To: chuck design
Subject: hand chuck, size 250, for turning shops

Job shops that change work several times a shift need a key-operated, self-centring three-jaw lathe chuck. Winding jaws and swapping jaw sets costs them too much time. We plan 1,500 a year, at a works cost of about 900 euros.

Targets:
- Grip 10 to 225 mm outside and 110 to 230 mm in bores; pass a 55 mm bar.
- At least 160 kN total grip on outside diameters, with no more than 210 Nm at the key. Grip stays when the key is out.
- At least 7 mm of jaw movement by key at any setting.
- 3,500 rpm, with 100 kN of grip left at that speed.
- From any outside or bore diameter to any other within two minutes, with no tool but the key and no finger push above 25 N.
- No jaw may leave the chuck by itself. The turner must see before starting whether the jaws are safely driven. EN 1550 applies.
- A 60 mm bar runs true within 0.06 mm.
- At most 40 kg, 160 mm from flange seat to jaw tips, and 380 mm swept by the jaws inside the guard.

Fixed by what customers own:
- Adapter flange: register 235 mm across and 7 mm high, its end face being the seat; three M16 threads on a 200 mm circle, 40 mm deep.
- Keys 14 mm square, M12 lifting eyes to DIN 580, grease guns for DIN 3405 funnel nipples.

It works in coolant and chips, behind the lathe's guard, and is greased by hand.

We have sawing, CNC milling and turning, gear cutting, broaching, grinding, hardening and a small press shop. Suppliers offer castings, forgings, sintered parts, laser-cut plate, mouldings, springs and standard fasteners.

---

## What the grip target means inside the chuck

I design for 190 Nm at the key and 185 kN total grip, which leaves margin on both limits. Each jaw then carries 185/3 = 61.7 kN. With the work touching halfway up the jaw, 31 mm in front of the chuck face, and the drive 23 mm behind it, each jaw is tipped by 61.7 kN × 54 mm = 3.3 kNm. That moment sizes the guides.

At 3,500 rpm a jaw set of about 1.4 kg, with its centre 118 mm out, pulls outward with 1.4 × 0.118 × 367² ≈ 22 kN. Three take 67 kN off the grip.

## Moving three jaws with one key

| Choice | Option | Result |
|---|---|---|
| Drive | Scroll, 10 mm lead, 4:1 pinion | 107 mm of jaw setting takes 43 turns out, and as many back to turn the jaws round. Flank curvature changes with radius, so contact is narrow |
| | **Toothed wedge bars** | At most 48 turns between any two settings; straight teeth touch along their length |
| Link between bars | Three geared screws | Three threads and their gears to match |
| | **One screw and a ring** | One thread; the ring copies the motion |
| Jaws | Separate inside and outside sets | At least three more hardened top jaws |
| | **One set that turns round** | Covers both ranges |

The cost aim settles the last two rows. It also makes the threaded bar a plain bar with one more operation.

A bar slides across each jaw guide. Its teeth slant 19.5°, so 22.6 mm of bar travel moves the jaw 22.6 × tan 19.5° = 8 mm. At 12° the same stroke needs 38 mm and a pocket 15 mm longer, in a body already crowded by mounting holes.

Total bar travel is 52 mm. At one stop the teeth stand 1.6 mm clear of the jaw, which can then be shifted by 6 mm teeth. Since 8 mm exceeds one tooth, no diameter is skipped.

## Getting 160 kN from a hand key

The spindle has a 22 mm trapezoidal thread of 2 mm lead. Its lead angle is 1.7°, against a friction angle of about 4.1° with chuck paste (0.07), so it locks itself. A 4 mm lead would halve the turns, but at 3.6° almost no locking margin remains.

Where the thrust lands matters as much:

- On a 26/31 mm collar, thread and face friction act at 2.08 mm: 190 Nm / 2.08 mm = 91 kN.
- On the spindle's 16 mm tip they act at 1.47 mm: 190 Nm / 1.47 mm = 130 kN.

I estimate that 130 kN gives 185 kN of grip, friction in teeth, guides and ring taking about half of the ideal. The collar would give about 130 kN, or 143 kN at the full 210 Nm, and miss the target. So outside clamping presses the tip on a thrust stud. The collar serves only opening and bore gripping.

The 19 mm neck behind the tip carries 130 kN / 284 mm² = 460 MPa.

## Passing the push round

About a third of the thrust serves the first jaw. The other 87 kN goes through a 24 mm stud and a slide block into the ring: 87 kN / 452 mm² = 190 MPa shear in the stud, and 87 kN × 5.5 mm / 1,357 mm³ ≈ 350 MPa bending at its root. The ring's side load is the full 130 kN, so hub and outer wall share it.

The ring has 0.2 mm of play on diameter. Under load the first bar can lead the others by 0.15 mm, or 0.05 mm at the jaw. The top jaws are therefore ground in place under grip.

## Keeping the jaws from flying out

With the bars withdrawn, a sprung ball of 5 N would lose its jaw at about 50 rpm. A lock with three blades in the jaw's own teeth holds positively: 22 kN / 82 mm² ≈ 270 MPa shear. A release pin in the rim draws it back 2.5 mm by a 45° point. As the key is turned to clamp, a ramp on the ring withdraws the lock while the bar's teeth enter.

An indicator pin rides on the ring. It is flush, within 0.2 mm, only over the 8 mm safe stroke; it stands 3.5 mm out at the jaw-change stop and about 3 mm at the far one. At the start of that stroke the teeth cover 22 of the jaw's 26 mm width.

The indicator shows where the bars stand, not how far a jaw covers them. A jaw whose inner end stands more than 49.5 mm from the axis leaves part of the bar's 34 mm width bare, and its teeth could slip. So each side of a base jaw has two sunk red spots of 4 mm, one for each way round, 32.5 mm from the ends. Until the inner end is 48.8 mm out, just short of that limit, the guide hides at least part of the spot. A whole spot in sight at the rim, with the work gripped, tells the turner to set the jaw further in.

## Fitting the flange and the guard

The 235 mm register needs a lip round it, which gives a rear diameter of 246 mm. The rim grows to 256 mm at an edge that throws coolant off. Body and cover are 92 mm high. At more than 30 kg the chuck needs its M12 lifting thread.

## Materials and processes at 1,500 a year

No piece justifies casting or forging dies of its own; bar stock and CNC cutting serve all but the springs.

| Piece | Material | Process and what it asks |
|---|---|---|
| Body | 42CrMo4 | turn, mill, nitride, grind; round pocket corners, open guides |
| Cover | 42CrMo4 | turn, drill, grind; register true to spigot |
| Drive ring | 42CrMo4 | turn, mill, harden, grind; round slot corners |
| Threaded bar, 2 wedge bars | 20MnCr5 | mill, case-harden, grind; teeth open at one end |
| 3 slide blocks | 20MnCr5 | mill, bore, harden, grind |
| Spindle | 31CrMoV9 | turn, thread, broach, nitride, grind; thread relief, chip room |
| Thrust ring, thrust stud | 42CrMo4 | turn, thread, harden |
| 3 base jaws | 42CrMo4 | mill, tap, sink the spots, harden, grind, dab the spots red; straight grooves |
| 3 top jaws | 16MnCr5 | mill, case-harden, blacken, grind; relieved step roots |
| 3 jaw locks | 20MnCr5 | turn, mill blades, harden |
| 3 release pins, indicator pin | 42CrMo4 | turn, blacken |
| 7 springs | spring steel | coil |

Bought: six M12 × 1.5 jaw screws, three M16 × 100 mounting screws, three M8 cover screws, three M4 keeper screws, two 8 mm dowels and four funnel nipples.

## Building it from the back

1. Lay the body face down; put in the indicator spring and pin, then the three bars.
2. Screw the spindle through the threaded bar. Fit the thrust ring, then set 0.1 mm end play with the thrust stud. Drill and dowel both; drive in the stud's nipple.
3. Add slide blocks and ring, then release springs, locks, release pins and keeper screws.
4. Add lock springs, cover, cover screws and face nipples.
5. With the release pins pressed, slide in the base jaws at the same tooth. Bolt on the top jaws, grind them under grip, and balance.

## Check against the brief

| Target | Verdict |
|---|---|
| 10–225 mm outside, 110–230 mm bores | Met: 8 to 243 and 91 to 258 mm with the jaw over the bar's full width |
| 55 mm bar | Met: 62 mm bore |
| 160 kN at 210 Nm | Missed with jaws set far out, which may not bear it; elsewhere to be tested by load cell, estimate 185 kN at 190 Nm |
| Grip stays without key | Met by lead angle: 1.7° against 4.1° |
| 7 mm by key | Met: 8 mm with the indicator flush |
| 3,500 rpm, 100 kN left | To be tested; estimate 118 kN from the full 185 kN, so less where jaws set far out limit the grip |
| Two minutes | To be timed; up to 48 key turns |
| 25 N push | To be tested; the springs give about 15 N |
| Jaw retention, visible state, EN 1550 | Retention missed as long as a jaw set far out can break its flanges; locks, indicator and red spots provided; assessment and spin test to come |
| 0.06 mm run-out | To be tested after grinding |
| 40 kg | Met: about 32 kg as drawn, 34.5 kg allowed for |
| 160 mm to jaw tips | Met: 142 mm |
| 380 mm sweep | Met: 326 mm, with the jaws farthest out in work |
| Customers' flanges, keys, eyes, grease guns | Met in nominal size: 235 mm recess, 6 mm deep, so the 7 mm register seats on its end face; screws reach 31 mm into the 40 mm threads; 14 mm socket, M12 thread, DIN 3405 nipples. Fits of recess and socket have still to be set, and the sloping rim still needs a flat for the eye's collar |
| 900 euros | Not costed; one jaw set, one screw and a shared bar blank serve it |

Weak spots that remain:

- Bore gripping reaches only about 70% of the outside grip.
- The figures need chuck paste; dry guides lose grip. How much, and so how often to grease, must be measured before release.
- Nothing is sealed. Close fits, grease and cleaning are meant to keep chips out; a trial in coolant and chips must show that they do, or seals be added.
- The fine thread costs 12.5 turns from the jaw-change stop to the safe range.

## Jaws set far out can still break

The base jaws' lower flanges work hardest, at an estimated 0.6 to 0.9 of yield. Jaws set far out must be gripped less, which I can't leave to the turner: a broken flange throws a jaw. The flanges must be strengthened to bear 210 Nm at the key with the jaws farthest out in work, and load-tested.

That need is missed so far. How thick flange and body rib must be has still to be worked out together: a thicker flange takes its height from the rib, the guide's sides or the bar, or makes the chuck longer.

The model that follows doesn't have the stronger flanges, and that holds up its release.

design.py (build123d, millimetres) builds the pieces and their assembly, and ends with product, the parts list, where each made piece names the folder of its shop programs. Its other words: bodies: what moves as one, the first standing still; joins: how the copies of a body hold; joints: a tree, each at 0 in the pose drawn; stops: copies that meet at the end of a range; loops: pins that close a linkage; couples: gears, screws, belts and cables; followers: pushed along until they touch; springs: their two ends; order: each copy with the way it comes from, and how far; show: about six seconds of the product at work; stands: false if it is held, hung or bolted down; mounted: what a wall, door or bench holds; hosted: borne by the machine named in part_of; pushed: stays until it is moved on; part_of: the larger machine; yearly: how many are made in a year; spec: the ratings, loads, sizes and flows of such a product; aside: pushed off its place meanwhile.

FILE: design.py
"""Wedge bar three-jaw lathe chuck, size 250, with the key turned back to the jaw-change stop."""
from math import atan2, cos, degrees, hypot, radians, sin, tan

from build123d import *


# The chuck's own frame: z along the axis, 0 at the face; x along the first jaw; y along its wedge bar.
JAWS = (0, 120, 240)
PLAY = 0.04  # off the shaft of a ground running fit
END_PLAY = 0.1
FLOAT = 0.2  # off the shaft where a piece finds its own centre

# Body
BODY_D, BODY_H, BORE_D, BORE_CHAMFER = 256, 82, 62, 2
NOSE_D, NOSE_H, NOSE_R = 250, 13, 3
EDGE_Z, EDGE_R, WAIST_D, REAR_D = -16, 2, 251.6, 246  # throw-off edge and convex rim
FACE_RINGS, FACE_RING_W, FACE_RING_DEPTH = (46, 58, 116.5), 3, 1
GUIDE_W, RIB_GAP, RIB_Z, RIB_H, UNDERCUT_W, GUIDE_Z, RELIEF_H = 26, 16, -8, 10, 28, -28, 1.5
MOUNT_R, MOUNT_ANGLE, MOUNT_D, MOUNT_SINK_D, MOUNT_SINK = 100, -19, 17.5, 26, 17
NIPPLE_AT, NIPPLE_D, NIPPLE_DEPTH, NIPPLE_SINK_D, NIPPLE_SINK = (84.5, 25), 6, 8, 9, 2  # for DIN 3405
GREASE_D, GREASE_DEPTH = 5, 30  # opens into the side of the bar's pocket
RIM_Z = -47  # level of the key, the release pins and the lifting thread
EYE_ANGLE, EYE_M, EYE_X, EYE_DEPTH = 175, 12, 125, 27
RING_BORE, ROOM_D, ROOM_Z, SPIGOT_D, COVER_Z = 78, 177, -63, 236, -77
HUB_D, RING_D = RING_BORE - FLOAT, ROOM_D - FLOAT  # hub and rim share the ring's side load
POCKET_R, POCKET_Z = 8.5, -21.5
BALANCE_R, BALANCE_ANGLES, BALANCE_DEPTH = 107, (79, 131), 45  # holes that make up for the spindle's bores

# Cover
HEIGHT, SEAM = 92, 0.5
RECESS_D, RECESS_H = 235, 6
COVER_SCREW_R, COVER_SCREW_ANGLE, COVER_M, COVER_TAP_DEPTH = 104, 20, 8, 16
COVER_HOLE_D, COVER_SINK_D, SPRING_SEAT_D, SPRING_SEAT = 9, 18.4, 10, 5

# Slanted rack teeth of jaws and bars
PITCH, SLANT, TOOTH_H, TIP_GAP, TOOTH_W = 6, 19.5, 2.7, 0.25, 2.8
NORMAL_PITCH = PITCH * cos(radians(SLANT))
GAP_W = NORMAL_PITCH - TOOTH_W
WEDGE = tan(radians(SLANT))

# Jaws: the origin is the middle of the cross tenon, on the seat
JAW_X, SEAT_Z = 75, 6
BASE_X, BASE_L, BASE_H, WEB_W, BASE_CHAMFER = -37.5, 110, 30, 15.5, 1.2
TENON_W, TENON_H, TONGUE_W, TONGUE_H, TONGUE_X, SEAT_GAP = 20, 5, 12, 3, 28, 0.5
JAW_SCREW_X, JAW_SINK_D, JAW_SINK_Z = 20, 20, 11
JAW_M, JAW_PITCH, JAW_TAP_DEPTH, JAW_HOLE_D = 12, 1.5, 23.6, 13
TOP_X, TOP_L, TOP_W, TOP_H, TOP_CHAMFER, LAND_W, BEVEL = -41, 92, 34, 50, 2, 9.5, 30
STEP_H, CROWN_W, CROWN, RUN_OUT_X = 14, 22, 2, 13.2
STEPS = ((0.5, TOP_H - STEP_H), (42, TOP_H - 2 * STEP_H))  # x of the gripping face, z of the tread
SERRATION, FLUTES, FLUTE_DEPTH, NOSE_GROOVES, NOSE_GROOVE_DEPTH = 4, 6, 0.7, 11, 1.2
STEP_GROOVES, STEP_GROOVE_W, STEP_GROOVE_DEPTH = (5, 9.5), 1.5, 1
ROOT_W, ROOT_ANGLE, ROOT_X, ROOT_L = 2, 15, 2.5, 6  # undercut at the root of a step
SPOT_AT, SPOT_D, SPOT_DEPTH = (-23.5, 13.5), 10, 0.5

# Wedge bars, blocks and drive ring
KEY_X, STROKE, LEAST_D = 66.5, 8, 8
TRAVEL = 52  # of a bar, from the jaw-change stop to the far one
SAFE_FROM = 25  # bar travel after which enough of the teeth is in mesh
BAR_W, BAR_L, BAR_R, TEETH_Y = 34, 66, 9, -10
STUD_X, STUD_D, STUD_H = 62, 24, 11
BLOCK_L, BLOCK_W, BLOCK_R = 28, 30, 5
WINDOW_X, WINDOW_L, WINDOW_R = (STUD_X + hypot(STUD_X, TRAVEL / 2)) / 2, 34, 4.5
TRACK_D, TRACK_T, RAMP, DIP_R, NOTCH, NOTCH_ROOM = 168, 5.5, 30, 3.2, (17, 8), 6
PORT_R, PORT_ANGLE, PORT_D = 52, 80, 7  # holes that let grease through the ring
RING_T = ROOM_Z - COVER_Z - 2 * END_PLAY
RING_Z = ROOM_Z - END_PLAY
BAR_TOP, BAR_BACK = SEAT_Z - BASE_H - TIP_GAP - RIM_Z, RING_Z + END_PLAY / 2 - RIM_Z

# Spindle with a fine trapezoidal thread (ISO 2901 profile) and a 14 square socket, and its thrust parts: distances from the jaw's middle
SPINDLE_D, LEAD, THREAD_END, NECK_D, TIP_Y = 22, 2, 50, 19, 68
HEAD_D, HEAD_Y, COLLAR_D, COLLAR_Y, COLLAR_T = 26, 95, 31, 74, 7
SQUARE, SQUARE_DEPTH, CHIP_ROOM, PILOT_OVER, SOCKET_R = 14, 16, 3, 0.5, 0.6
MOUTH_D, MOUTH_Y = 42, 89
THRUST_M, THRUST_NOSE_D, PLUG_M, PLUG_NOSE_D, FINE, PLAIN_L = 36, 34, 24, 22, 1.5, 3
PLUG_Y, PLUG_HEX, PLUG_HEX_DEPTH, DRIVE_SLOT = 97, 12, 8, (4, 2)
PLUG_ROOM, PLUG_GREASE_D = 1, 3  # the thrust stud stands off its floor, to set the spindle's end play
DOWEL_Y, DOWEL_D, DOWEL_HOLE_D, DOWEL_IN = 82, 8, 8.1, 4
PLUG_FLOOR = PLUG_Y - TIP_Y - PLUG_HEX_DEPTH - CHIP_ROOM

# Jaw locks and release pins
LOCK_X, LOCK_Y, BUTTON_D, BUTTON_X = 98, -6, 13, 126
LOCK_D, LOCK_L, LOCK_LIFT, DIMPLE_D, DIMPLE_PILOT = 15, 48, 2.5, 10, 3
BLADES, BLADE_W, BLADE_H, BLADE_LEAD = 3, 2.4, 2.3, 0.4
TOE_D, TOE_L, HEEL_D, TOE_SLOT_W, TOE_SLOT_Z = 4, 13, 10, 4.2, -65.5
BUTTON_L, STEM_D, POINT_D, POINT_X, BUTTON_FLOOR_X, BUTTON_PLAY = 10, 7, 1.5, 103.9, 107.5, 0.1
KEEPER_AT, KEEPER_M, KEEPER_L, KEEPER_SINK_D, KEEPER_SINK = (119.5, -4), 4, 12, 7.5, 3
LOCK_Z = RING_Z - TRACK_T + LOCK_LIFT - TOE_D
DIMPLE_Z = RIM_Z + LOCK_LIFT + 0.1 - LOCK_Z
GAP_X = LOCK_X + LOCK_Y * WEDGE  # the tooth gap of the lock's middle blade, on the jaw's middle

# Indicator
PIN_R, PIN_ANGLE, PIN_D, PIN_RISE = 79, 295, 5, 3.5
FOOT_D, FOOT_L, PIN_SEAT_Z = 8, 38, -8
PIN_L = PIN_RISE - RING_Z

UP = (Align.CENTER, Align.CENTER, Align.MIN)
DOWN = (Align.CENTER, Align.CENTER, Align.MAX)


def polar(r, angle):
    return r * cos(radians(angle)), r * sin(radians(angle))


def ring_angle(travel):
    """Where a window of the ring stands after so much bar travel."""
    return degrees(atan2(TRAVEL / 2 - travel, STUD_X))


# The ring's dips: one for the indicator over the safe stroke, one for each lock at the jaw-change stop
SAFE = [ring_angle(0) - ring_angle(s) for s in (SAFE_FROM, SAFE_FROM + STROKE / WEDGE)]
DIP_ANGLE, DIP_X = PIN_ANGLE + sum(SAFE) / 2, 82
DIP = (24, 2 * PIN_R * sin(radians(SAFE[1] - SAFE[0]) / 2) + FOOT_D * tan(radians(RAMP / 2)))
NOTCH_AT = (90, LOCK_Y + 0.7 - NOTCH[1] / 2)
JAW_GAPS = [GAP_X - JAW_X + i * PITCH for i in range(-10, 9)]
BAR_TEETH = [GAP_X - KEY_X - GUIDE_W / 2 * WEDGE - i * PITCH for i in range(7)]

# Red spots in the base jaws' sides, one for each way round: wholly clear of the guide once the jaw bares part of the bar's width
LIMIT_D, LIMIT_DEPTH, LIMIT_Z = 4, 0.5, -4.5
LIMIT_IN = KEY_X - BAR_W / 2 + BASE_L - NOSE_D / 2 - LIMIT_D / 2  # from the jaw's outer end
LIMIT_SPOTS = (BASE_X + LIMIT_IN, BASE_X + BASE_L - LIMIT_IN)


def bore(plane, d, start, end):
    """Takes a round hole along the plane's normal out of the piece in work."""
    add(Solid.make_cylinder(d / 2, abs(end - start), plane.offset(min(start, end))), mode=Mode.SUBTRACT)


def axial(at, angle=0):
    return Plane(Rot(Z=angle) * Pos(*at))


def radial(angle, y=0):
    return Plane(Rot(Z=angle) * Pos(0, y, RIM_Z) * Rot(Y=90))


def body_section():
    with BuildSketch() as section:
        with BuildLine():
            Polyline((REAR_D / 2, -BODY_H), (SPIGOT_D / 2, -BODY_H), (SPIGOT_D / 2, COVER_Z), (ROOM_D / 2, COVER_Z),
                     (ROOM_D / 2, ROOM_Z), (HUB_D / 2, ROOM_Z), (HUB_D / 2, COVER_Z), (BORE_D / 2, COVER_Z),
                     (BORE_D / 2, -BORE_CHAMFER), (BORE_D / 2 + BORE_CHAMFER, 0), (NOSE_D / 2, 0),
                     (NOSE_D / 2, -NOSE_H), (BODY_D / 2, EDGE_Z))
            ThreePointArc((BODY_D / 2, EDGE_Z), (WAIST_D / 2, (EDGE_Z - BODY_H) / 2), (REAR_D / 2, -BODY_H))
        make_face()
        rim = section.vertices().filter_by_position(Axis.X, NOSE_D / 2, BODY_D).sort_by(Axis.Y)
        fillet(rim[:2], EDGE_R)
        fillet(section.vertices().group_by(Axis.Y)[-1].sort_by(Axis.X)[-1], NOSE_R)
    return section.sketch


def make_body():
    out = BODY_D / 2 + 1
    with BuildPart() as body:
        revolve(Plane.XZ * body_section(), Axis.Z)
        with BuildSketch():  # rings to set the jaws by
            for r in reversed(FACE_RINGS):
                Circle(r + FACE_RING_W / 2)
                Circle(r - FACE_RING_W / 2, mode=Mode.SUBTRACT)
        extrude(amount=-FACE_RING_DEPTH, mode=Mode.SUBTRACT)
        with BuildSketch(*[Plane.YZ.rotated((0, 0, a)) for a in JAWS]):  # jaw guides
            for width, low, high in ((GUIDE_W, RIB_Z, 0), (UNDERCUT_W, RIB_Z, RIB_Z + RELIEF_H),
                                     (RIB_GAP, GUIDE_Z, 0), (UNDERCUT_W, GUIDE_Z, RIB_Z - RIB_H)):
                with Locations((0, (low + high) / 2)):
                    Rectangle(width, high - low)
        extrude(amount=out, mode=Mode.SUBTRACT)
        with BuildSketch(Plane.XY.offset(POCKET_Z)):  # bar pockets, whose ends are the stops
            with PolarLocations(KEY_X, 3):
                RectangleRounded(BAR_W, BAR_L + TRAVEL, POCKET_R)
        extrude(amount=-BODY_H, mode=Mode.SUBTRACT)
        with PolarLocations(MOUNT_R, 3, MOUNT_ANGLE):
            CounterBoreHole(MOUNT_D / 2, MOUNT_SINK_D / 2, MOUNT_SINK)
        for a in JAWS:
            for d, depth in ((NIPPLE_SINK_D, NIPPLE_SINK), (NIPPLE_D, NIPPLE_DEPTH), (GREASE_D, GREASE_DEPTH)):
                bore(axial(NIPPLE_AT, a), d, 0, -depth)
            bore(axial(polar(COVER_SCREW_R, COVER_SCREW_ANGLE), a), COVER_M, COVER_Z, COVER_Z + COVER_TAP_DEPTH)
            bore(axial((LOCK_X, LOCK_Y), a), LOCK_D, COVER_Z, GUIDE_Z)
            bore(radial(a, LOCK_Y), BUTTON_D, BUTTON_FLOOR_X, out)
            bore(radial(a, LOCK_Y), STEM_D + FLOAT, LOCK_X, out)
            bore(axial(KEEPER_AT, a), KEEPER_SINK_D, GUIDE_Z, GUIDE_Z - KEEPER_SINK)
            bore(axial(KEEPER_AT, a), KEEPER_M, GUIDE_Z, RIM_Z)
            with BuildSketch(axial((LOCK_X - TOE_L / 2, LOCK_Y), a).offset(COVER_Z)):  # keeps the lock from turning
                Rectangle(TOE_L, TOE_SLOT_W)
            extrude(amount=TOE_SLOT_Z - COVER_Z, mode=Mode.SUBTRACT)
        bore(axial(polar(PIN_R, PIN_ANGLE)), PIN_D, 0, PIN_SEAT_Z)
        bore(axial(polar(PIN_R, PIN_ANGLE)), FOOT_D, PIN_SEAT_Z, ROOM_Z)
        for a in BALANCE_ANGLES:
            bore(axial(polar(BALANCE_R, a)), MOUNT_D, COVER_Z, COVER_Z + BALANCE_DEPTH)
        bore(radial(EYE_ANGLE), EYE_M, EYE_X - EYE_DEPTH, out)  # for a lifting eye, DIN 580 M12
        key = Plane((KEY_X, 0, RIM_Z), z_dir=(0, -1, 0))
        for d, floor in ((MOUTH_D, MOUTH_Y), (THRUST_M, COLLAR_Y), (COLLAR_D + 1, COLLAR_Y - COLLAR_T - 1), (SPINDLE_D + 1, 0)):
            bore(key, d, floor, out)
        for d, floor in ((PLUG_M + 2, PLUG_Y), (PLUG_M, TIP_Y - PLUG_ROOM), (NECK_D + 0.5, 0)):
            bore(key, d, -floor, -out)
        for y in (-DOWEL_Y, DOWEL_Y):
            bore(axial((KEY_X, y)), DOWEL_HOLE_D, COVER_Z, RIM_Z)
    return body.part


def cover_section():
    """z = 0 is the face that closes the body."""
    seam, back = -BODY_H - COVER_Z - FLOAT, -HEIGHT - COVER_Z
    with BuildSketch() as section:
        Polygon((BORE_D / 2, 0), (BORE_D / 2, back + RECESS_H), (RECESS_D / 2, back + RECESS_H), (RECESS_D / 2, back),
                (REAR_D / 2 - SEAM, back), (REAR_D / 2, seam), (SPIGOT_D / 2 - PLAY / 2, seam), (SPIGOT_D / 2 - PLAY / 2, 0), align=None)
        levels = section.vertices().group_by(Axis.Y)
        chamfer([*levels[0], *levels[-1], section.vertices().sort_by(Axis.X)[-1]], SEAM)
    return section.sketch


def make_cover():
    with BuildPart() as cover:
        revolve(Plane.XZ * cover_section(), Axis.Z)
        with PolarLocations(MOUNT_R, 3, MOUNT_ANGLE):
            Hole(MOUNT_D / 2)
        for a in JAWS:
            bore(axial((LOCK_X, LOCK_Y), a), SPRING_SEAT_D, 0, -SPRING_SEAT)
            with Locations(Pos(*polar(COVER_SCREW_R, COVER_SCREW_ANGLE + a), RECESS_H - HEIGHT - COVER_Z) * Rot(X=180)):
                CounterSinkHole(COVER_HOLE_D / 2, COVER_SINK_D / 2, counter_sink_angle=90)
    return cover.part


def make_drive_ring():
    """z = 0 is the face toward the bars."""
    with BuildPart() as ring:
        Cylinder(RING_D / 2, TRACK_T, align=DOWN)
        Cylinder(TRACK_D / 2, RING_T, align=DOWN)
        Hole(RING_BORE / 2)
        with PolarLocations(PORT_R, 3, PORT_ANGLE):
            Hole(PORT_D / 2)
        with BuildSketch():
            with PolarLocations(WINDOW_X, 3, ring_angle(0)):
                RectangleRounded(WINDOW_L, BLOCK_W, WINDOW_R)
        extrude(amount=-RING_T, mode=Mode.SUBTRACT)
        with BuildSketch(axial((DIP_X, 0), DIP_ANGLE).offset(-PIN_RISE)):  # the indicator's low track
            RectangleRounded(*DIP, DIP_R)
        extrude(amount=PIN_RISE, taper=RAMP - 90, mode=Mode.SUBTRACT)
        for a in JAWS:  # notches that let the locks forward
            with BuildSketch(axial(NOTCH_AT, a).offset(-TRACK_T)):
                RectangleRounded(*NOTCH, DIP_R)
                offset(amount=LOCK_LIFT / tan(radians(RAMP)))
            extrude(amount=LOCK_LIFT, taper=90 - RAMP, mode=Mode.SUBTRACT)
            with BuildSketch(axial(NOTCH_AT, a).offset(-TRACK_T)):
                RectangleRounded(*NOTCH, DIP_R)
                offset(amount=NOTCH_ROOM)
            extrude(amount=-RING_T, mode=Mode.SUBTRACT)
    return ring.part


def make_wedge_bar():
    """The origin is on the spindle's axis, abreast of the stud."""
    with BuildPart() as bar:
        with BuildSketch(Plane.XY.offset(BAR_BACK)):
            RectangleRounded(BAR_W - PLAY, BAR_L, BAR_R)
        extrude(amount=BAR_TOP - BAR_BACK)
        with BuildSketch(Plane.XY.offset(BAR_TOP)):  # round noses lead the teeth into the jaw
            with Locations(*[Pos(x, TEETH_Y) * Rot(Z=SLANT) * Pos(0, BAR_L / 2) for x in BAR_TEETH]):
                SlotCenterToCenter(BAR_L, TOOTH_W, rotation=90)
            RectangleRounded(BAR_W - PLAY, BAR_L, BAR_R, mode=Mode.INTERSECT)
        extrude(amount=TOOTH_H)
        with BuildSketch(Plane.YZ):  # ramps lead them under the pocket's floor
            with Locations((TEETH_Y, BAR_TOP + TOOTH_H)):
                Rectangle(TOOTH_W, TOOTH_H, RAMP, align=(Align.MAX, Align.MIN))
        extrude(amount=BAR_W, both=True, mode=Mode.SUBTRACT)
        with Locations((STUD_X - KEY_X, 0, BAR_BACK)):
            Cylinder((STUD_D - PLAY) / 2, STUD_H, align=DOWN)
        chamfer(bar.edges().sort_by(Axis.Z)[0], 0.5)
    return bar.part


def make_threaded_bar():
    with BuildPart() as bar:
        add(make_wedge_bar())
        bore(Plane.XZ, SPINDLE_D, -BAR_L, BAR_L)
    return bar.part


def make_slide_block():
    with BuildPart() as block:
        with BuildSketch():
            RectangleRounded(BLOCK_L, BLOCK_W - PLAY, BLOCK_R)
        extrude(amount=-RING_T)
        Hole(STUD_D / 2)
    return block.part


def stepped(*steps):
    """Half section of a shaft from (diameter, length, chamfer at the start, chamfer at the end), rising from z = 0."""
    points, z = [], 0
    for d, length, first, last in steps:
        points += [(d / 2 - first, z), (d / 2, z + first), (d / 2, z + length - last), (d / 2 - last, z + length)]
        z += length
    return list(dict.fromkeys(points))


def turned(outline):
    """The solid that a half section gives, closed to the axis."""
    points = dict.fromkeys([(0, outline[0][1]), *outline, (0, outline[-1][1])])
    return Solid.revolve(Face(Wire.make_polygon([(r, 0, z) for r, z in points])), 360, Axis.Z)


THREAD_L = THREAD_END + (BAR_L + TRAVEL) / 2
SPINDLE = stepped((NECK_D, TIP_Y - THREAD_END, 1.5, 0), (SPINDLE_D, THREAD_L, (SPINDLE_D - NECK_D) / 2, 0),
                  (NECK_D, COLLAR_Y - COLLAR_T + THREAD_END - THREAD_L, 0, 0), (COLLAR_D, COLLAR_T - END_PLAY, 0.5, 0),
                  (HEAD_D - FLOAT, HEAD_Y - COLLAR_Y + END_PLAY, 0, 1))
THRUST_RING = stepped((THRUST_NOSE_D, PLAIN_L, 0, 0), (THRUST_M, MOUTH_Y - COLLAR_Y - PLAIN_L, 1, 0))
THRUST_STUD = stepped((PLUG_NOSE_D, PLAIN_L, 0.5, 0), (PLUG_M, PLUG_Y - TIP_Y - PLAIN_L, 1, 1))
WAIST_X, WAIST_L = KEEPER_AT[0] - KEEPER_M / 2, KEEPER_M + LOCK_LIFT
RELEASE_PIN = stepped((STEM_D, BUTTON_X - BUTTON_L - POINT_X, (STEM_D - POINT_D) / 2, 0),
                      (BUTTON_D - BUTTON_PLAY, WAIST_X - BUTTON_X + BUTTON_L, 0, 0), (STEM_D, WAIST_L, 0, 0),
                      (BUTTON_D - BUTTON_PLAY, BUTTON_X - WAIST_X - WAIST_L, 0, 0.5))


def socket_screw(outline, flats, sides, depth):
    """A turned piece with a broached socket in its top end, over a pilot hole with chip room."""
    top = outline[-1][1]
    with BuildPart() as screw:
        add(turned(outline))
        with BuildSketch(Plane.XY.offset(top)) as socket:
            RegularPolygon(flats / 2, sides, major_radius=False, rotation=180 / sides)
            fillet(socket.vertices(), SOCKET_R)
        extrude(amount=-depth, mode=Mode.SUBTRACT)
        bore(Plane.XY, flats + PILOT_OVER, top, top - depth - CHIP_ROOM)
    return screw.part


def make_spindle():
    return socket_screw(SPINDLE, SQUARE, 4, SQUARE_DEPTH)


def make_thrust_stud():
    with BuildPart() as stud:
        add(socket_screw(THRUST_STUD, PLUG_HEX, 6, PLUG_HEX_DEPTH))
        bore(Plane.XY, NIPPLE_D, PLUG_FLOOR, PLUG_FLOOR + NIPPLE_SINK - NIPPLE_DEPTH)
        Hole(PLUG_GREASE_D / 2)  # greases the thrust face
        bore(Plane((0, 0, DOWEL_Y - TIP_Y), z_dir=(0, 1, 0)), DOWEL_HOLE_D, PLUG_M / 2 - DOWEL_IN - FLOAT, PLUG_M)
    return stud.part


def make_thrust_ring():
    with BuildPart() as ring:
        add(turned(THRUST_RING))
        Hole(HEAD_D / 2)
        with Locations((0, 0, MOUTH_Y - COLLAR_Y)):
            Box(THRUST_M, *DRIVE_SLOT, align=DOWN, mode=Mode.SUBTRACT)
        bore(Plane((0, 0, DOWEL_Y - COLLAR_Y), z_dir=(0, -1, 0)), DOWEL_HOLE_D, THRUST_M / 2 - DOWEL_IN - FLOAT, THRUST_M)
    return ring.part


def make_jaw_lock():
    with BuildPart() as lock:
        Cylinder(HEEL_D / 2, TOE_D, align=UP)
        with Locations((0, 0, TOE_D)):
            Cylinder((LOCK_D - PLAY) / 2, LOCK_L - TOE_D, align=UP)
        with Locations(Pos(Z=TOE_D / 2) * Rot(Y=-90)):  # the toe rides on the drive ring
            Box(TOE_D, TOE_D, LOCK_D / 2 + FLOAT, align=UP)
            Cylinder(TOE_D / 2, TOE_L, align=UP)
        with BuildSketch(Plane.XZ.rotated((0, 0, SLANT))):  # bevelled blades that stand in the tooth gaps
            with Locations((0, LOCK_L)), GridLocations(NORMAL_PITCH, 0, BLADES + 1, 1):
                Rectangle(NORMAL_PITCH - BLADE_W, 2 * BLADE_H)
                RegularPolygon((NORMAL_PITCH - BLADE_W) / 2 + BLADE_LEAD, 4)
        extrude(amount=LOCK_D, both=True, mode=Mode.SUBTRACT)
        with Locations(Pos(LOCK_D / 2, 0, DIMPLE_Z) * Rot(Y=90)):  # the release pin's point draws the lock back
            CounterSinkHole(DIMPLE_PILOT / 2, DIMPLE_D / 2, counter_sink_angle=90)
    return lock.part


def make_release_pin():
    with BuildPart() as pin:
        add(turned(RELEASE_PIN))
    return pin.part


def make_indicator_pin():
    with BuildPart() as pin:
        Cylinder((FOOT_D - BUTTON_PLAY) / 2, FOOT_L, align=UP)
        fillet(pin.edges().sort_by(Axis.Z)[0], PIN_RISE)
        with Locations((0, 0, FOOT_L)):
            Cylinder((PIN_D - BUTTON_PLAY) / 2, PIN_L - FOOT_L, align=UP)
        chamfer(pin.edges().sort_by(Axis.Z)[-1], 0.5)
    return pin.part


def make_base_jaw():
    with BuildPart() as jaw:
        with Locations((BASE_X + BASE_L / 2, 0, 0)):
            Box(BASE_L, GUIDE_W - PLAY, BASE_H, align=DOWN)
        chamfer(jaw.edges().filter_by(Axis.Z), BASE_CHAMFER)
        with BuildSketch(Plane.XZ):
            with Locations((BASE_X + BASE_L, 0)):
                RegularPolygon(BASE_CHAMFER, 4)
            Rectangle(TENON_W, 2 * (TENON_H + SEAT_GAP))
        extrude(amount=GUIDE_W, both=True, mode=Mode.SUBTRACT)
        with BuildSketch(Plane.YZ):  # grooves for the guide's ribs
            with Locations((0, RIB_Z - RIB_H / 2 - SEAT_Z)), GridLocations(WEB_W + GUIDE_W, 0, 2, 1):
                Rectangle(GUIDE_W, RIB_H + PLAY)
        extrude(amount=BASE_L, both=True, mode=Mode.SUBTRACT)
        for start, end in ((BASE_X, -TONGUE_X), (TONGUE_X, TOP_X + TOP_L)):
            with Locations(((start + end) / 2, 0, 0)):
                Box(end - start, TONGUE_W - PLAY / 2, TONGUE_H, align=UP)
        with BuildSketch(Plane.XY.offset(-BASE_H)):
            with Locations(*[(x, 0) for x in JAW_GAPS]):
                Rectangle(GAP_W, 2 * GUIDE_W, rotation=SLANT)
        extrude(amount=TOOTH_H, mode=Mode.SUBTRACT)
        with GridLocations(2 * JAW_SCREW_X, 0, 2, 1):
            Hole(JAW_M / 2, JAW_TAP_DEPTH)
        for x in LIMIT_SPOTS:
            for side in (-1, 1):
                bore(Plane((x, side * GUIDE_W / 2, LIMIT_Z - SEAT_Z), z_dir=(0, -side, 0)), LIMIT_D, 0, LIMIT_DEPTH)
    return jaw.part


def crown(x):
    """Plan of a step's gripping face."""
    return [(x - CROWN, TOP_W / 2), (x, CROWN_W / 2), (x, -CROWN_W / 2), (x - CROWN, -TOP_W / 2)]


SHOULDER_X, HEEL_X = TOP_X + (TOP_W - LAND_W) / 2 * tan(radians(BEVEL)), TOP_X + TOP_L
TOP_PLAN = [(TOP_X, -LAND_W / 2), (SHOULDER_X, -TOP_W / 2), (HEEL_X, -TOP_W / 2),
            (HEEL_X, TOP_W / 2), (SHOULDER_X, TOP_W / 2), (TOP_X, LAND_W / 2)]


def make_top_jaw():
    with BuildPart() as jaw:
        with BuildSketch():
            Polygon(*TOP_PLAN, align=None)
        extrude(amount=TOP_H)
        with BuildSketch():  # chamfers along the seat, which run out before the tenon
            with GridLocations(2 * RUN_OUT_X + TOP_L, TOP_W + 1, 2, 2):
                SlotCenterToCenter(TOP_L, 2 * TOP_CHAMFER + 1)
        extrude(amount=TOP_CHAMFER + 0.2, taper=45, mode=Mode.SUBTRACT)
        Box(TENON_W - PLAY / 2, TOP_W, TENON_H, align=DOWN)
        chamfer(jaw.edges().filter_by(Axis.X).group_by(Axis.Z)[0], TOP_CHAMFER)
        with Locations((0, 0, TONGUE_H + SEAT_GAP)):
            Box(2 * TOP_L, TONGUE_W, TOP_H, align=DOWN, mode=Mode.SUBTRACT)
        for x, z in STEPS:
            cuts = [(0, z, TOP_H)] + [(STEP_GROOVE_DEPTH, z + h, STEP_GROOVE_W) for h in STEP_GROOVES]
            for depth, level, height in cuts:  # the step, and the grooves round its face
                with BuildSketch(Plane.XY.offset(level)):
                    Polygon(*crown(x - depth), (TOP_L, -TOP_W), (TOP_L, TOP_W), align=None)
                extrude(amount=height, mode=Mode.SUBTRACT)
            with BuildSketch(Plane((x, 0, z))):
                with GridLocations(0, SERRATION, 1, FLUTES):
                    RegularPolygon(FLUTE_DEPTH, 4)
            extrude(amount=STEP_H, mode=Mode.SUBTRACT)
            with Locations(Pos(x + ROOT_X, 0, z) * Rot(Y=-ROOT_ANGLE)):
                Box(2 * ROOT_L, TOP_W, ROOT_W, align=UP, mode=Mode.SUBTRACT)
        with BuildSketch(Plane((TOP_X, 0, 0))):  # serrations of the nose
            with GridLocations(0, SERRATION, 1, 2):
                RegularPolygon(FLUTE_DEPTH, 4)
        extrude(amount=TOP_H, mode=Mode.SUBTRACT)
        with BuildSketch(Plane.XZ):
            with Locations(*[(TOP_X, TOP_H - SERRATION * (i + 1)) for i in range(NOSE_GROOVES)]):
                RegularPolygon(NOSE_GROOVE_DEPTH, 4)
        extrude(amount=TOP_W, both=True, mode=Mode.SUBTRACT)
        with Locations((0, 0, TOP_H)), GridLocations(2 * JAW_SCREW_X, 0, 2, 1):
            CounterBoreHole(JAW_HOLE_D / 2, JAW_SINK_D / 2, TOP_H - JAW_SINK_Z)
        bore(Plane((SPOT_AT[0], -TOP_W / 2, SPOT_AT[1]), z_dir=(0, 1, 0)), SPOT_D, 0, SPOT_DEPTH)  # spot for the jaw's number
    return jaw.part


# Springs: wire, outside diameter, active coils, free length, fitted length
LOCK_SPRING = (0.7, 9, 5, 18, LOCK_Z - COVER_Z + SPRING_SEAT)
RELEASE_SPRING = (0.7, 11, 3, 14, BUTTON_X - BUTTON_L - BUTTON_FLOOR_X)
INDICATOR_SPRING = (0.7, 7.2, 10, 26, PIN_SEAT_Z - RING_Z - FOOT_L)


def make_spring(wire, outer, coils, free, fitted):
    with BuildPart() as spring:
        Cylinder(outer / 2, fitted, align=UP)
        Hole(outer / 2 - wire)
    return spring.part


def make_cap_screw(d, length, head_d, flats):
    with BuildPart() as screw:
        add(Pos(Z=-length) * turned(stepped((d, length, d / 20, 0), (head_d, d, 0, d / 12))))
        with BuildSketch(Plane.XY.offset(d)):
            RegularPolygon(flats / 2, 6, major_radius=False)
        extrude(amount=-0.55 * d, mode=Mode.SUBTRACT)
    return screw.part


def make_cover_screw():
    with BuildPart() as screw:
        add(turned([(4, -20), (4, -4.96), (8.96, 0)]))
        with BuildSketch():
            RegularPolygon(2.5, 6, major_radius=False)
        extrude(amount=-3.5, mode=Mode.SUBTRACT)
    return screw.part


def make_dowel(thread_d):
    """Reaches from the cover, which keeps it in, into a thrust part."""
    with BuildPart() as dowel:
        Cylinder(DOWEL_D / 2, RIM_Z - COVER_Z - thread_d / 2 + DOWEL_IN, align=UP)
        chamfer(dowel.edges().filter_by(GeomType.CIRCLE), DOWEL_D / 10)
    return dowel.part


def make_grease_nipple():
    shank = NIPPLE_D + 0.09  # over its ribs, which flatten as it is driven in
    with BuildPart() as nipple:
        add(turned([(shank / 2, -4), (shank / 2, 0), (4, 0), (4, 1.4), (3.6, 1.8), (2.8, 1.8), (1.2, 0.6)]))
        Sphere(1.25)
    return nipple.part


# The axis lies level, and the first jaw points down
AXIS_Z = JAW_X + BASE_X + BASE_L
CHUCK = Location(Plane((0, 0, AXIS_Z), x_dir=(0, 0, -1), z_dir=(0, -1, 0)))
GUIDES = [CHUCK * Rot(Z=a) for a in JAWS]

if __name__ == "__main__":
    bar_place = Pos(KEY_X, TRAVEL / 2, RIM_Z)
    key = CHUCK * Pos(KEY_X, 0, RIM_Z) * Rot(X=90)
    stud = key * Pos(Z=-TIP_Y) * Rot(X=180)
    indicator = CHUCK * Pos(*polar(PIN_R, PIN_ANGLE), RING_Z)
    locks = [g * Pos(LOCK_X, LOCK_Y, LOCK_Z) for g in GUIDES]
    buttons = [g * Pos(0, LOCK_Y, RIM_Z) * Rot(Y=90) for g in GUIDES]
    nipples = [g * Pos(*NIPPLE_AT, -NIPPLE_SINK) for g in GUIDES] + [stud * Pos(Z=PLUG_FLOOR)]
    seats = [g * Pos(JAW_X, 0, SEAT_Z) for g in GUIDES]
    bar, block, base_jaw, top_jaw = make_wedge_bar(), make_slide_block(), make_base_jaw(), make_top_jaw()
    lock, release_pin, nipple = make_jaw_lock(), make_release_pin(), make_grease_nipple()
    lock_spring, release_spring = make_spring(*LOCK_SPRING), make_spring(*RELEASE_SPRING)
    jaw_screw, mounting_screw = make_cap_screw(JAW_M, 30, 18, 10), make_cap_screw(16, 100, 24, 14)
    keeper, cover_screw = make_cap_screw(KEEPER_M, KEEPER_L, 7, 3), make_cover_screw()
    cover_screw_place = Pos(*polar(COVER_SCREW_R, COVER_SCREW_ANGLE), RECESS_H - HEIGHT + COVER_SINK_D / 2 - 1.12 * COVER_M) * Rot(X=180)
    assembly = Compound(children=[
        CHUCK * make_body(),  # Body-1
        CHUCK * Pos(Z=COVER_Z) * make_cover(),  # Cover-1
        CHUCK * Pos(Z=RING_Z) * make_drive_ring(),  # Drive ring-1
        CHUCK * bar_place * make_threaded_bar(),  # Threaded bar-1
        *[g * bar_place * bar for g in GUIDES[1:]],  # Wedge bar
        *[g * Pos(STUD_X, TRAVEL / 2, RING_Z) * Rot(Z=ring_angle(0)) * block for g in GUIDES],  # Slide block
        key * Pos(Z=-TIP_Y) * make_spindle(),  # Spindle-1
        key * Pos(Z=COLLAR_Y) * make_thrust_ring(),  # Thrust ring-1
        stud * make_thrust_stud(),  # Thrust stud-1
        CHUCK * Pos(KEY_X, -DOWEL_Y, COVER_Z) * make_dowel(THRUST_M),  # Short dowel-1
        CHUCK * Pos(KEY_X, DOWEL_Y, COVER_Z) * make_dowel(PLUG_M),  # Long dowel-1
        *[s * base_jaw for s in seats],  # Base jaw
        *[s * top_jaw for s in seats],  # Top jaw
        *[s * Pos(x, 0, JAW_SINK_Z) * jaw_screw for s in seats for x in (-JAW_SCREW_X, JAW_SCREW_X)],  # Jaw screw
        *[place * lock for place in locks],  # Jaw lock
        *[place * Pos(Z=-LOCK_SPRING[-1]) * lock_spring for place in locks],  # Lock spring
        *[place * Pos(Z=POINT_X) * release_pin for place in buttons],  # Release pin
        *[place * Pos(Z=BUTTON_FLOOR_X) * release_spring for place in buttons],  # Release spring
        *[g * Pos(*KEEPER_AT, GUIDE_Z - KEEPER_SINK) * keeper for g in GUIDES],  # Keeper screw
        indicator * make_indicator_pin(),  # Indicator pin-1
        indicator * Pos(Z=FOOT_L) * make_spring(*INDICATOR_SPRING),  # Indicator spring-1
        *[place * nipple for place in nipples],  # Grease nipple
        *[g * cover_screw_place * cover_screw for g in GUIDES],  # Cover screw
        *[g * Pos(*polar(MOUNT_R, MOUNT_ANGLE), -MOUNT_SINK) * mounting_screw for g in GUIDES],  # Mounting screw
    ])


def point(n, *xyz):
    """A point of guide n in the product's frame."""
    return list((GUIDES[n - 1] * Pos(*xyz)).position)


def way(n, *xyz):
    return list((GUIDES[n - 1] * Pos(*xyz)).position - CHUCK.position)


def copies(name, count=3):
    return [f"{name}-{i + 1}" for i in range(count)]


def made(name, material, finish="steel", **more):
    return {name: {"folder": name.lower().replace(" ", "_"), "material": material, "finish": finish, **more}}


def thread(male, d, pitch, start, end):
    return {"male": male, "d": d, "pitch": pitch, "from": start, "to": end}


def joint(name, kind, n, at, axis, on="body", **more):
    return {"name": name, "type": kind, "on": on, "moves": name, "at": point(n, *at), "axis": way(n, *axis), **more}


CASE, ALLOY, NITRIDING = "case-hardening steel 20MnCr5", "alloy steel 42CrMo4", "nitriding steel 31CrMoV9"
BARS = {1: "Threaded bar-1", 2: "Wedge bar-1", 3: "Wedge bar-2"}
FRONT, REAR, TURNS = way(1, 0, 0, 1), way(1, 0, 0, -1), 360 * TRAVEL / LEAD
PIN_AT = polar(PIN_R, PIN_ANGLE)
JAW_RANGE = [JAW_X + BASE_X - BODY_D / 2, JAW_X + TOP_X - LEAST_D / 2]  # from pulled out to closed on the thinnest bar

product = {
    "name": "Wedge bar three-jaw lathe chuck, size 250",
    "yearly": 1500,
    "part_of": "lathe",
    "stands": False,
    "mounted": ["Cover-1", *copies("Mounting screw")],
    "pieces": {
        **made("Body", ALLOY, "ground steel", threads=[
            thread(False, THRUST_M, FINE, [KEY_X, -MOUTH_Y, RIM_Z], [KEY_X, -COLLAR_Y - PLAIN_L, RIM_Z]),
            thread(False, PLUG_M, FINE, [KEY_X, PLUG_Y, RIM_Z], [KEY_X, TIP_Y + PLAIN_L, RIM_Z])]),
        **made("Cover", ALLOY),
        **made("Drive ring", ALLOY),
        **made("Threaded bar", CASE, threads=[thread(False, SPINDLE_D, LEAD, [0, -BAR_L / 2, 0], [0, BAR_L / 2, 0])]),
        **made("Wedge bar", CASE),
        **made("Slide block", CASE),
        **made("Spindle", NITRIDING, threads=[thread(True, SPINDLE_D, LEAD, [0, 0, TIP_Y - THREAD_END], [0, 0, TIP_Y - THREAD_END + THREAD_L])]),
        **made("Thrust ring", ALLOY, threads=[thread(True, THRUST_M, FINE, [0, 0, PLAIN_L], [0, 0, MOUTH_Y - COLLAR_Y])]),
        **made("Thrust stud", ALLOY, threads=[thread(True, PLUG_M, FINE, [0, 0, PLAIN_L], [0, 0, PLUG_Y - TIP_Y])]),
        **made("Base jaw", ALLOY),
        **made("Top jaw", "case-hardening steel 16MnCr5", "blackened steel"),
        **made("Jaw lock", CASE),
        **made("Release pin", ALLOY, "blackened steel"),
        **made("Indicator pin", ALLOY, "blackened steel"),
        **made("Lock spring", "spring steel"),
        **made("Release spring", "spring steel"),
        **made("Indicator spring", "spring steel"),
        "Jaw screw": {"bought": "socket cap screw M12 x 1.5 x 30, ISO 12474, class 12.9", "material": ALLOY, "finish": "blackened steel",
                      "threads": [thread(True, JAW_M, JAW_PITCH, [0, 0, 0], [0, 0, -30])]},
        "Mounting screw": {"bought": "ISO4762 M16x100", "finish": "blackened steel", "hosted": True},
        "Cover screw": {"bought": "ISO10642 M8x20", "finish": "blackened steel"},
        "Keeper screw": {"bought": "ISO4762 M4x12", "finish": "blackened steel"},
        "Short dowel": {"bought": "ISO2338 8x16"},
        "Long dowel": {"bought": "ISO2338 8x22"},
        "Grease nipple": {"bought": "funnel grease nipple DIN 3405, drive-in shank 6", "material": "steel", "finish": "zinc steel"},
    },
    "bodies": {
        "body": ["Body-1"], "spindle": ["Spindle-1"], "ring": ["Drive ring-1"], "indicator": ["Indicator pin-1"],
        **{f"{name} {n}": members for n in BARS for name, members in {
            "bar": [BARS[n]], "block": [f"Slide block-{n}"], "lock": [f"Jaw lock-{n}"], "release": [f"Release pin-{n}"],
            "jaw": [f"Base jaw-{n}", f"Top jaw-{n}", f"Jaw screw-{2 * n - 1}", f"Jaw screw-{2 * n}"]}.items()},
    },
    "joins": [[nipple, "Body-1", "press"] for nipple in copies("Grease nipple")] + [["Grease nipple-4", "Thrust stud-1", "press"]],
    "joints": [
        joint("spindle", "hinge", 1, (KEY_X, -COLLAR_Y, RIM_Z), (0, 1, 0), range=[0, TURNS]),
        joint("ring", "hinge", 1, (0, 0, RING_Z), (0, 0, 1), range=[-2 * ring_angle(0), 0]),
        joint("indicator", "slide", 1, (*PIN_AT, RIM_Z), (0, 0, 1), range=[-PIN_RISE, 0]),
        *[j for n in BARS for j in (
            joint(f"bar {n}", "slide", n, (KEY_X, TRAVEL / 2, RIM_Z), (0, -1, 0), range=[0, TRAVEL]),
            joint(f"block {n}", "slide", n, (STUD_X, TRAVEL / 2, RING_Z), (*polar(1, ring_angle(0)), 0), on="ring", range=[2 * (STUD_X - WINDOW_X), 0]),
            joint(f"jaw {n}", "slide", n, (JAW_X, 0, RIB_Z), (-1, 0, 0), range=JAW_RANGE, comes_out=True, after={f"release {n}": LOCK_LIFT},
                  holds_by=[f"Jaw lock-{n}", f"Base jaw-{n}"]),  # set by hand by whole teeth, either way round, then moved by the key
            joint(f"lock {n}", "slide", n, (LOCK_X, LOCK_Y, RIM_Z), (0, 0, -1), range=[0, LOCK_LIFT]),
            joint(f"release {n}", "slide", n, (BUTTON_X, LOCK_Y, RIM_Z), (-1, 0, 0), range=[0, LOCK_LIFT]))],
    ],
    "couples": [{"follows": "bar 1", "drive": "spindle", "ratio": LEAD / 360, "between": ["Threaded bar-1", "Spindle-1"]}],  # its thread is trapezoidal
    "loops": [{"between": [f"block {n}", f"bar {n}"], "at": point(n, STUD_X, TRAVEL / 2, RING_Z - STUD_H / 2), "axis": FRONT} for n in BARS],
    "followers": [
        {"joint": "indicator", "between": ["Indicator pin-1", "Drive ring-1"], "toward": -1},
        *[{"joint": f"lock {n}", "between": [f"Jaw lock-{n}", "Drive ring-1", f"Release pin-{n}"], "toward": -1} for n in BARS],
        *[{"joint": f"jaw {n}", "between": [f"Base jaw-{n}", BARS[n]], "pushed": True} for n in BARS],
    ],
    "stops": [
        *[{"joint": "bar 1", "at": at, "between": ["Threaded bar-1", "Body-1"]} for at in (0, TRAVEL)],
        *[{"joint": f"release {n}", "at": at, "between": [f"Release pin-{n}", f"Keeper screw-{n}"]} for n in BARS for at in (0, LOCK_LIFT)],
    ],
    "springs": [
        {"copy": "Indicator spring-1", "from": ["indicator", point(1, *PIN_AT, RING_Z + FOOT_L)], "to": ["body", point(1, *PIN_AT, PIN_SEAT_Z)]},
        *[{"copy": f"Lock spring-{n}", "from": ["body", point(n, LOCK_X, LOCK_Y, COVER_Z - SPRING_SEAT)],
           "to": [f"lock {n}", point(n, LOCK_X, LOCK_Y, LOCK_Z)]} for n in BARS],
        *[{"copy": f"Release spring-{n}", "from": ["body", point(n, BUTTON_FLOOR_X, LOCK_Y, RIM_Z)],
           "to": [f"release {n}", point(n, BUTTON_X - BUTTON_L, LOCK_Y, RIM_Z)]} for n in BARS],
    ],
    "order": [
        {"put": ["Body-1"]},
        {"put": ["Indicator spring-1"], "from": REAR, "travel": 90},
        {"put": ["Indicator pin-1"], "from": REAR, "travel": 90},
        {"put": list(BARS.values()), "from": REAR, "travel": 70},
        {"put": ["Spindle-1"], "from": way(1, 0, -1, 0), "travel": 205},  # screwed through the threaded bar
        {"put": ["Thrust ring-1"], "from": way(1, 0, -1, 0), "travel": 60},
        {"put": ["Thrust stud-1"], "from": way(1, 0, 1, 0), "travel": 60},
        {"put": ["Short dowel-1", "Long dowel-1"], "from": REAR, "travel": 30},  # ring and stud are drilled through the body once the end play is set
        {"put": ["Grease nipple-4"], "from": way(1, 0, 1, 0), "travel": 40},
        {"put": copies("Slide block"), "from": REAR, "travel": 30},
        {"put": ["Drive ring-1"], "from": REAR, "travel": 30},
        *[step for n in BARS for step in (
            {"put": [f"Release spring-{n}"], "from": way(n, 1, 0, 0), "travel": 30},
            {"put": [f"Jaw lock-{n}"], "from": REAR, "travel": 70},
            {"put": [f"Release pin-{n}"], "from": way(n, 1, 0, 0), "travel": 30},
            {"put": [f"Keeper screw-{n}"], "from": FRONT, "travel": 50})],  # with thread locker
        {"put": copies("Lock spring"), "from": REAR, "travel": 20},
        {"put": ["Cover-1"], "from": REAR, "travel": 20},
        {"put": copies("Cover screw"), "from": REAR, "travel": 30},
        {"put": copies("Grease nipple"), "from": FRONT, "travel": 15},
        *[{"put": [f"Base jaw-{n}"], "from": way(n, 1, 0, 0), "travel": 100,  # with the release pin pressed
           "aside": {f"Jaw lock-{n}": way(n, 0, 0, -LOCK_LIFT), f"Release pin-{n}": way(n, -LOCK_LIFT, 0, 0)}} for n in BARS],
        {"put": copies("Top jaw"), "from": FRONT, "travel": 20},
        {"put": copies("Jaw screw", 6), "from": FRONT, "travel": 75},
        {"put": copies("Mounting screw"), "from": FRONT, "travel": 180},
    ],
    "show": [
        {"move": {"spindle": TURNS}, "seconds": 3, "steady": True},
        {"move": {"spindle": 0}, "seconds": 2.5, "steady": True},
        {"move": {"release 3": LOCK_LIFT}, "seconds": 0.4},
        {"move": {"release 3": 0}, "seconds": 0.4},
    ],
    "spec": {
        "grams": 34500,
        "mates": [["Cover-1", "plain chuck 250", point(1, 0, 0, -HEIGHT), REAR],
                  ["Cover-1", "PCD 200"], ["Spindle-1", "square socket 14"], ["Body-1", "M12"]],
        "work": [{"drive": "spindle", "by": "arm", "out": "jaw 1", "travel": STROKE, "newtons": 185000, "rated": 190000}],  # the sum of three jaws, by a loose key
        "loads": [{"joint": "spindle", "newton_metres": 190},  # the jaws take theirs with the bars in mesh, not at the jaw-change stop
                  *[{"on": f"Top jaw-{n}", "newtons": 185000 / 3, "way": way(n, 1, 0, 0), "at": point(n, JAW_X + TOP_X, 0, SEAT_Z + TOP_H / 2)} for n in BARS]],
    },
}
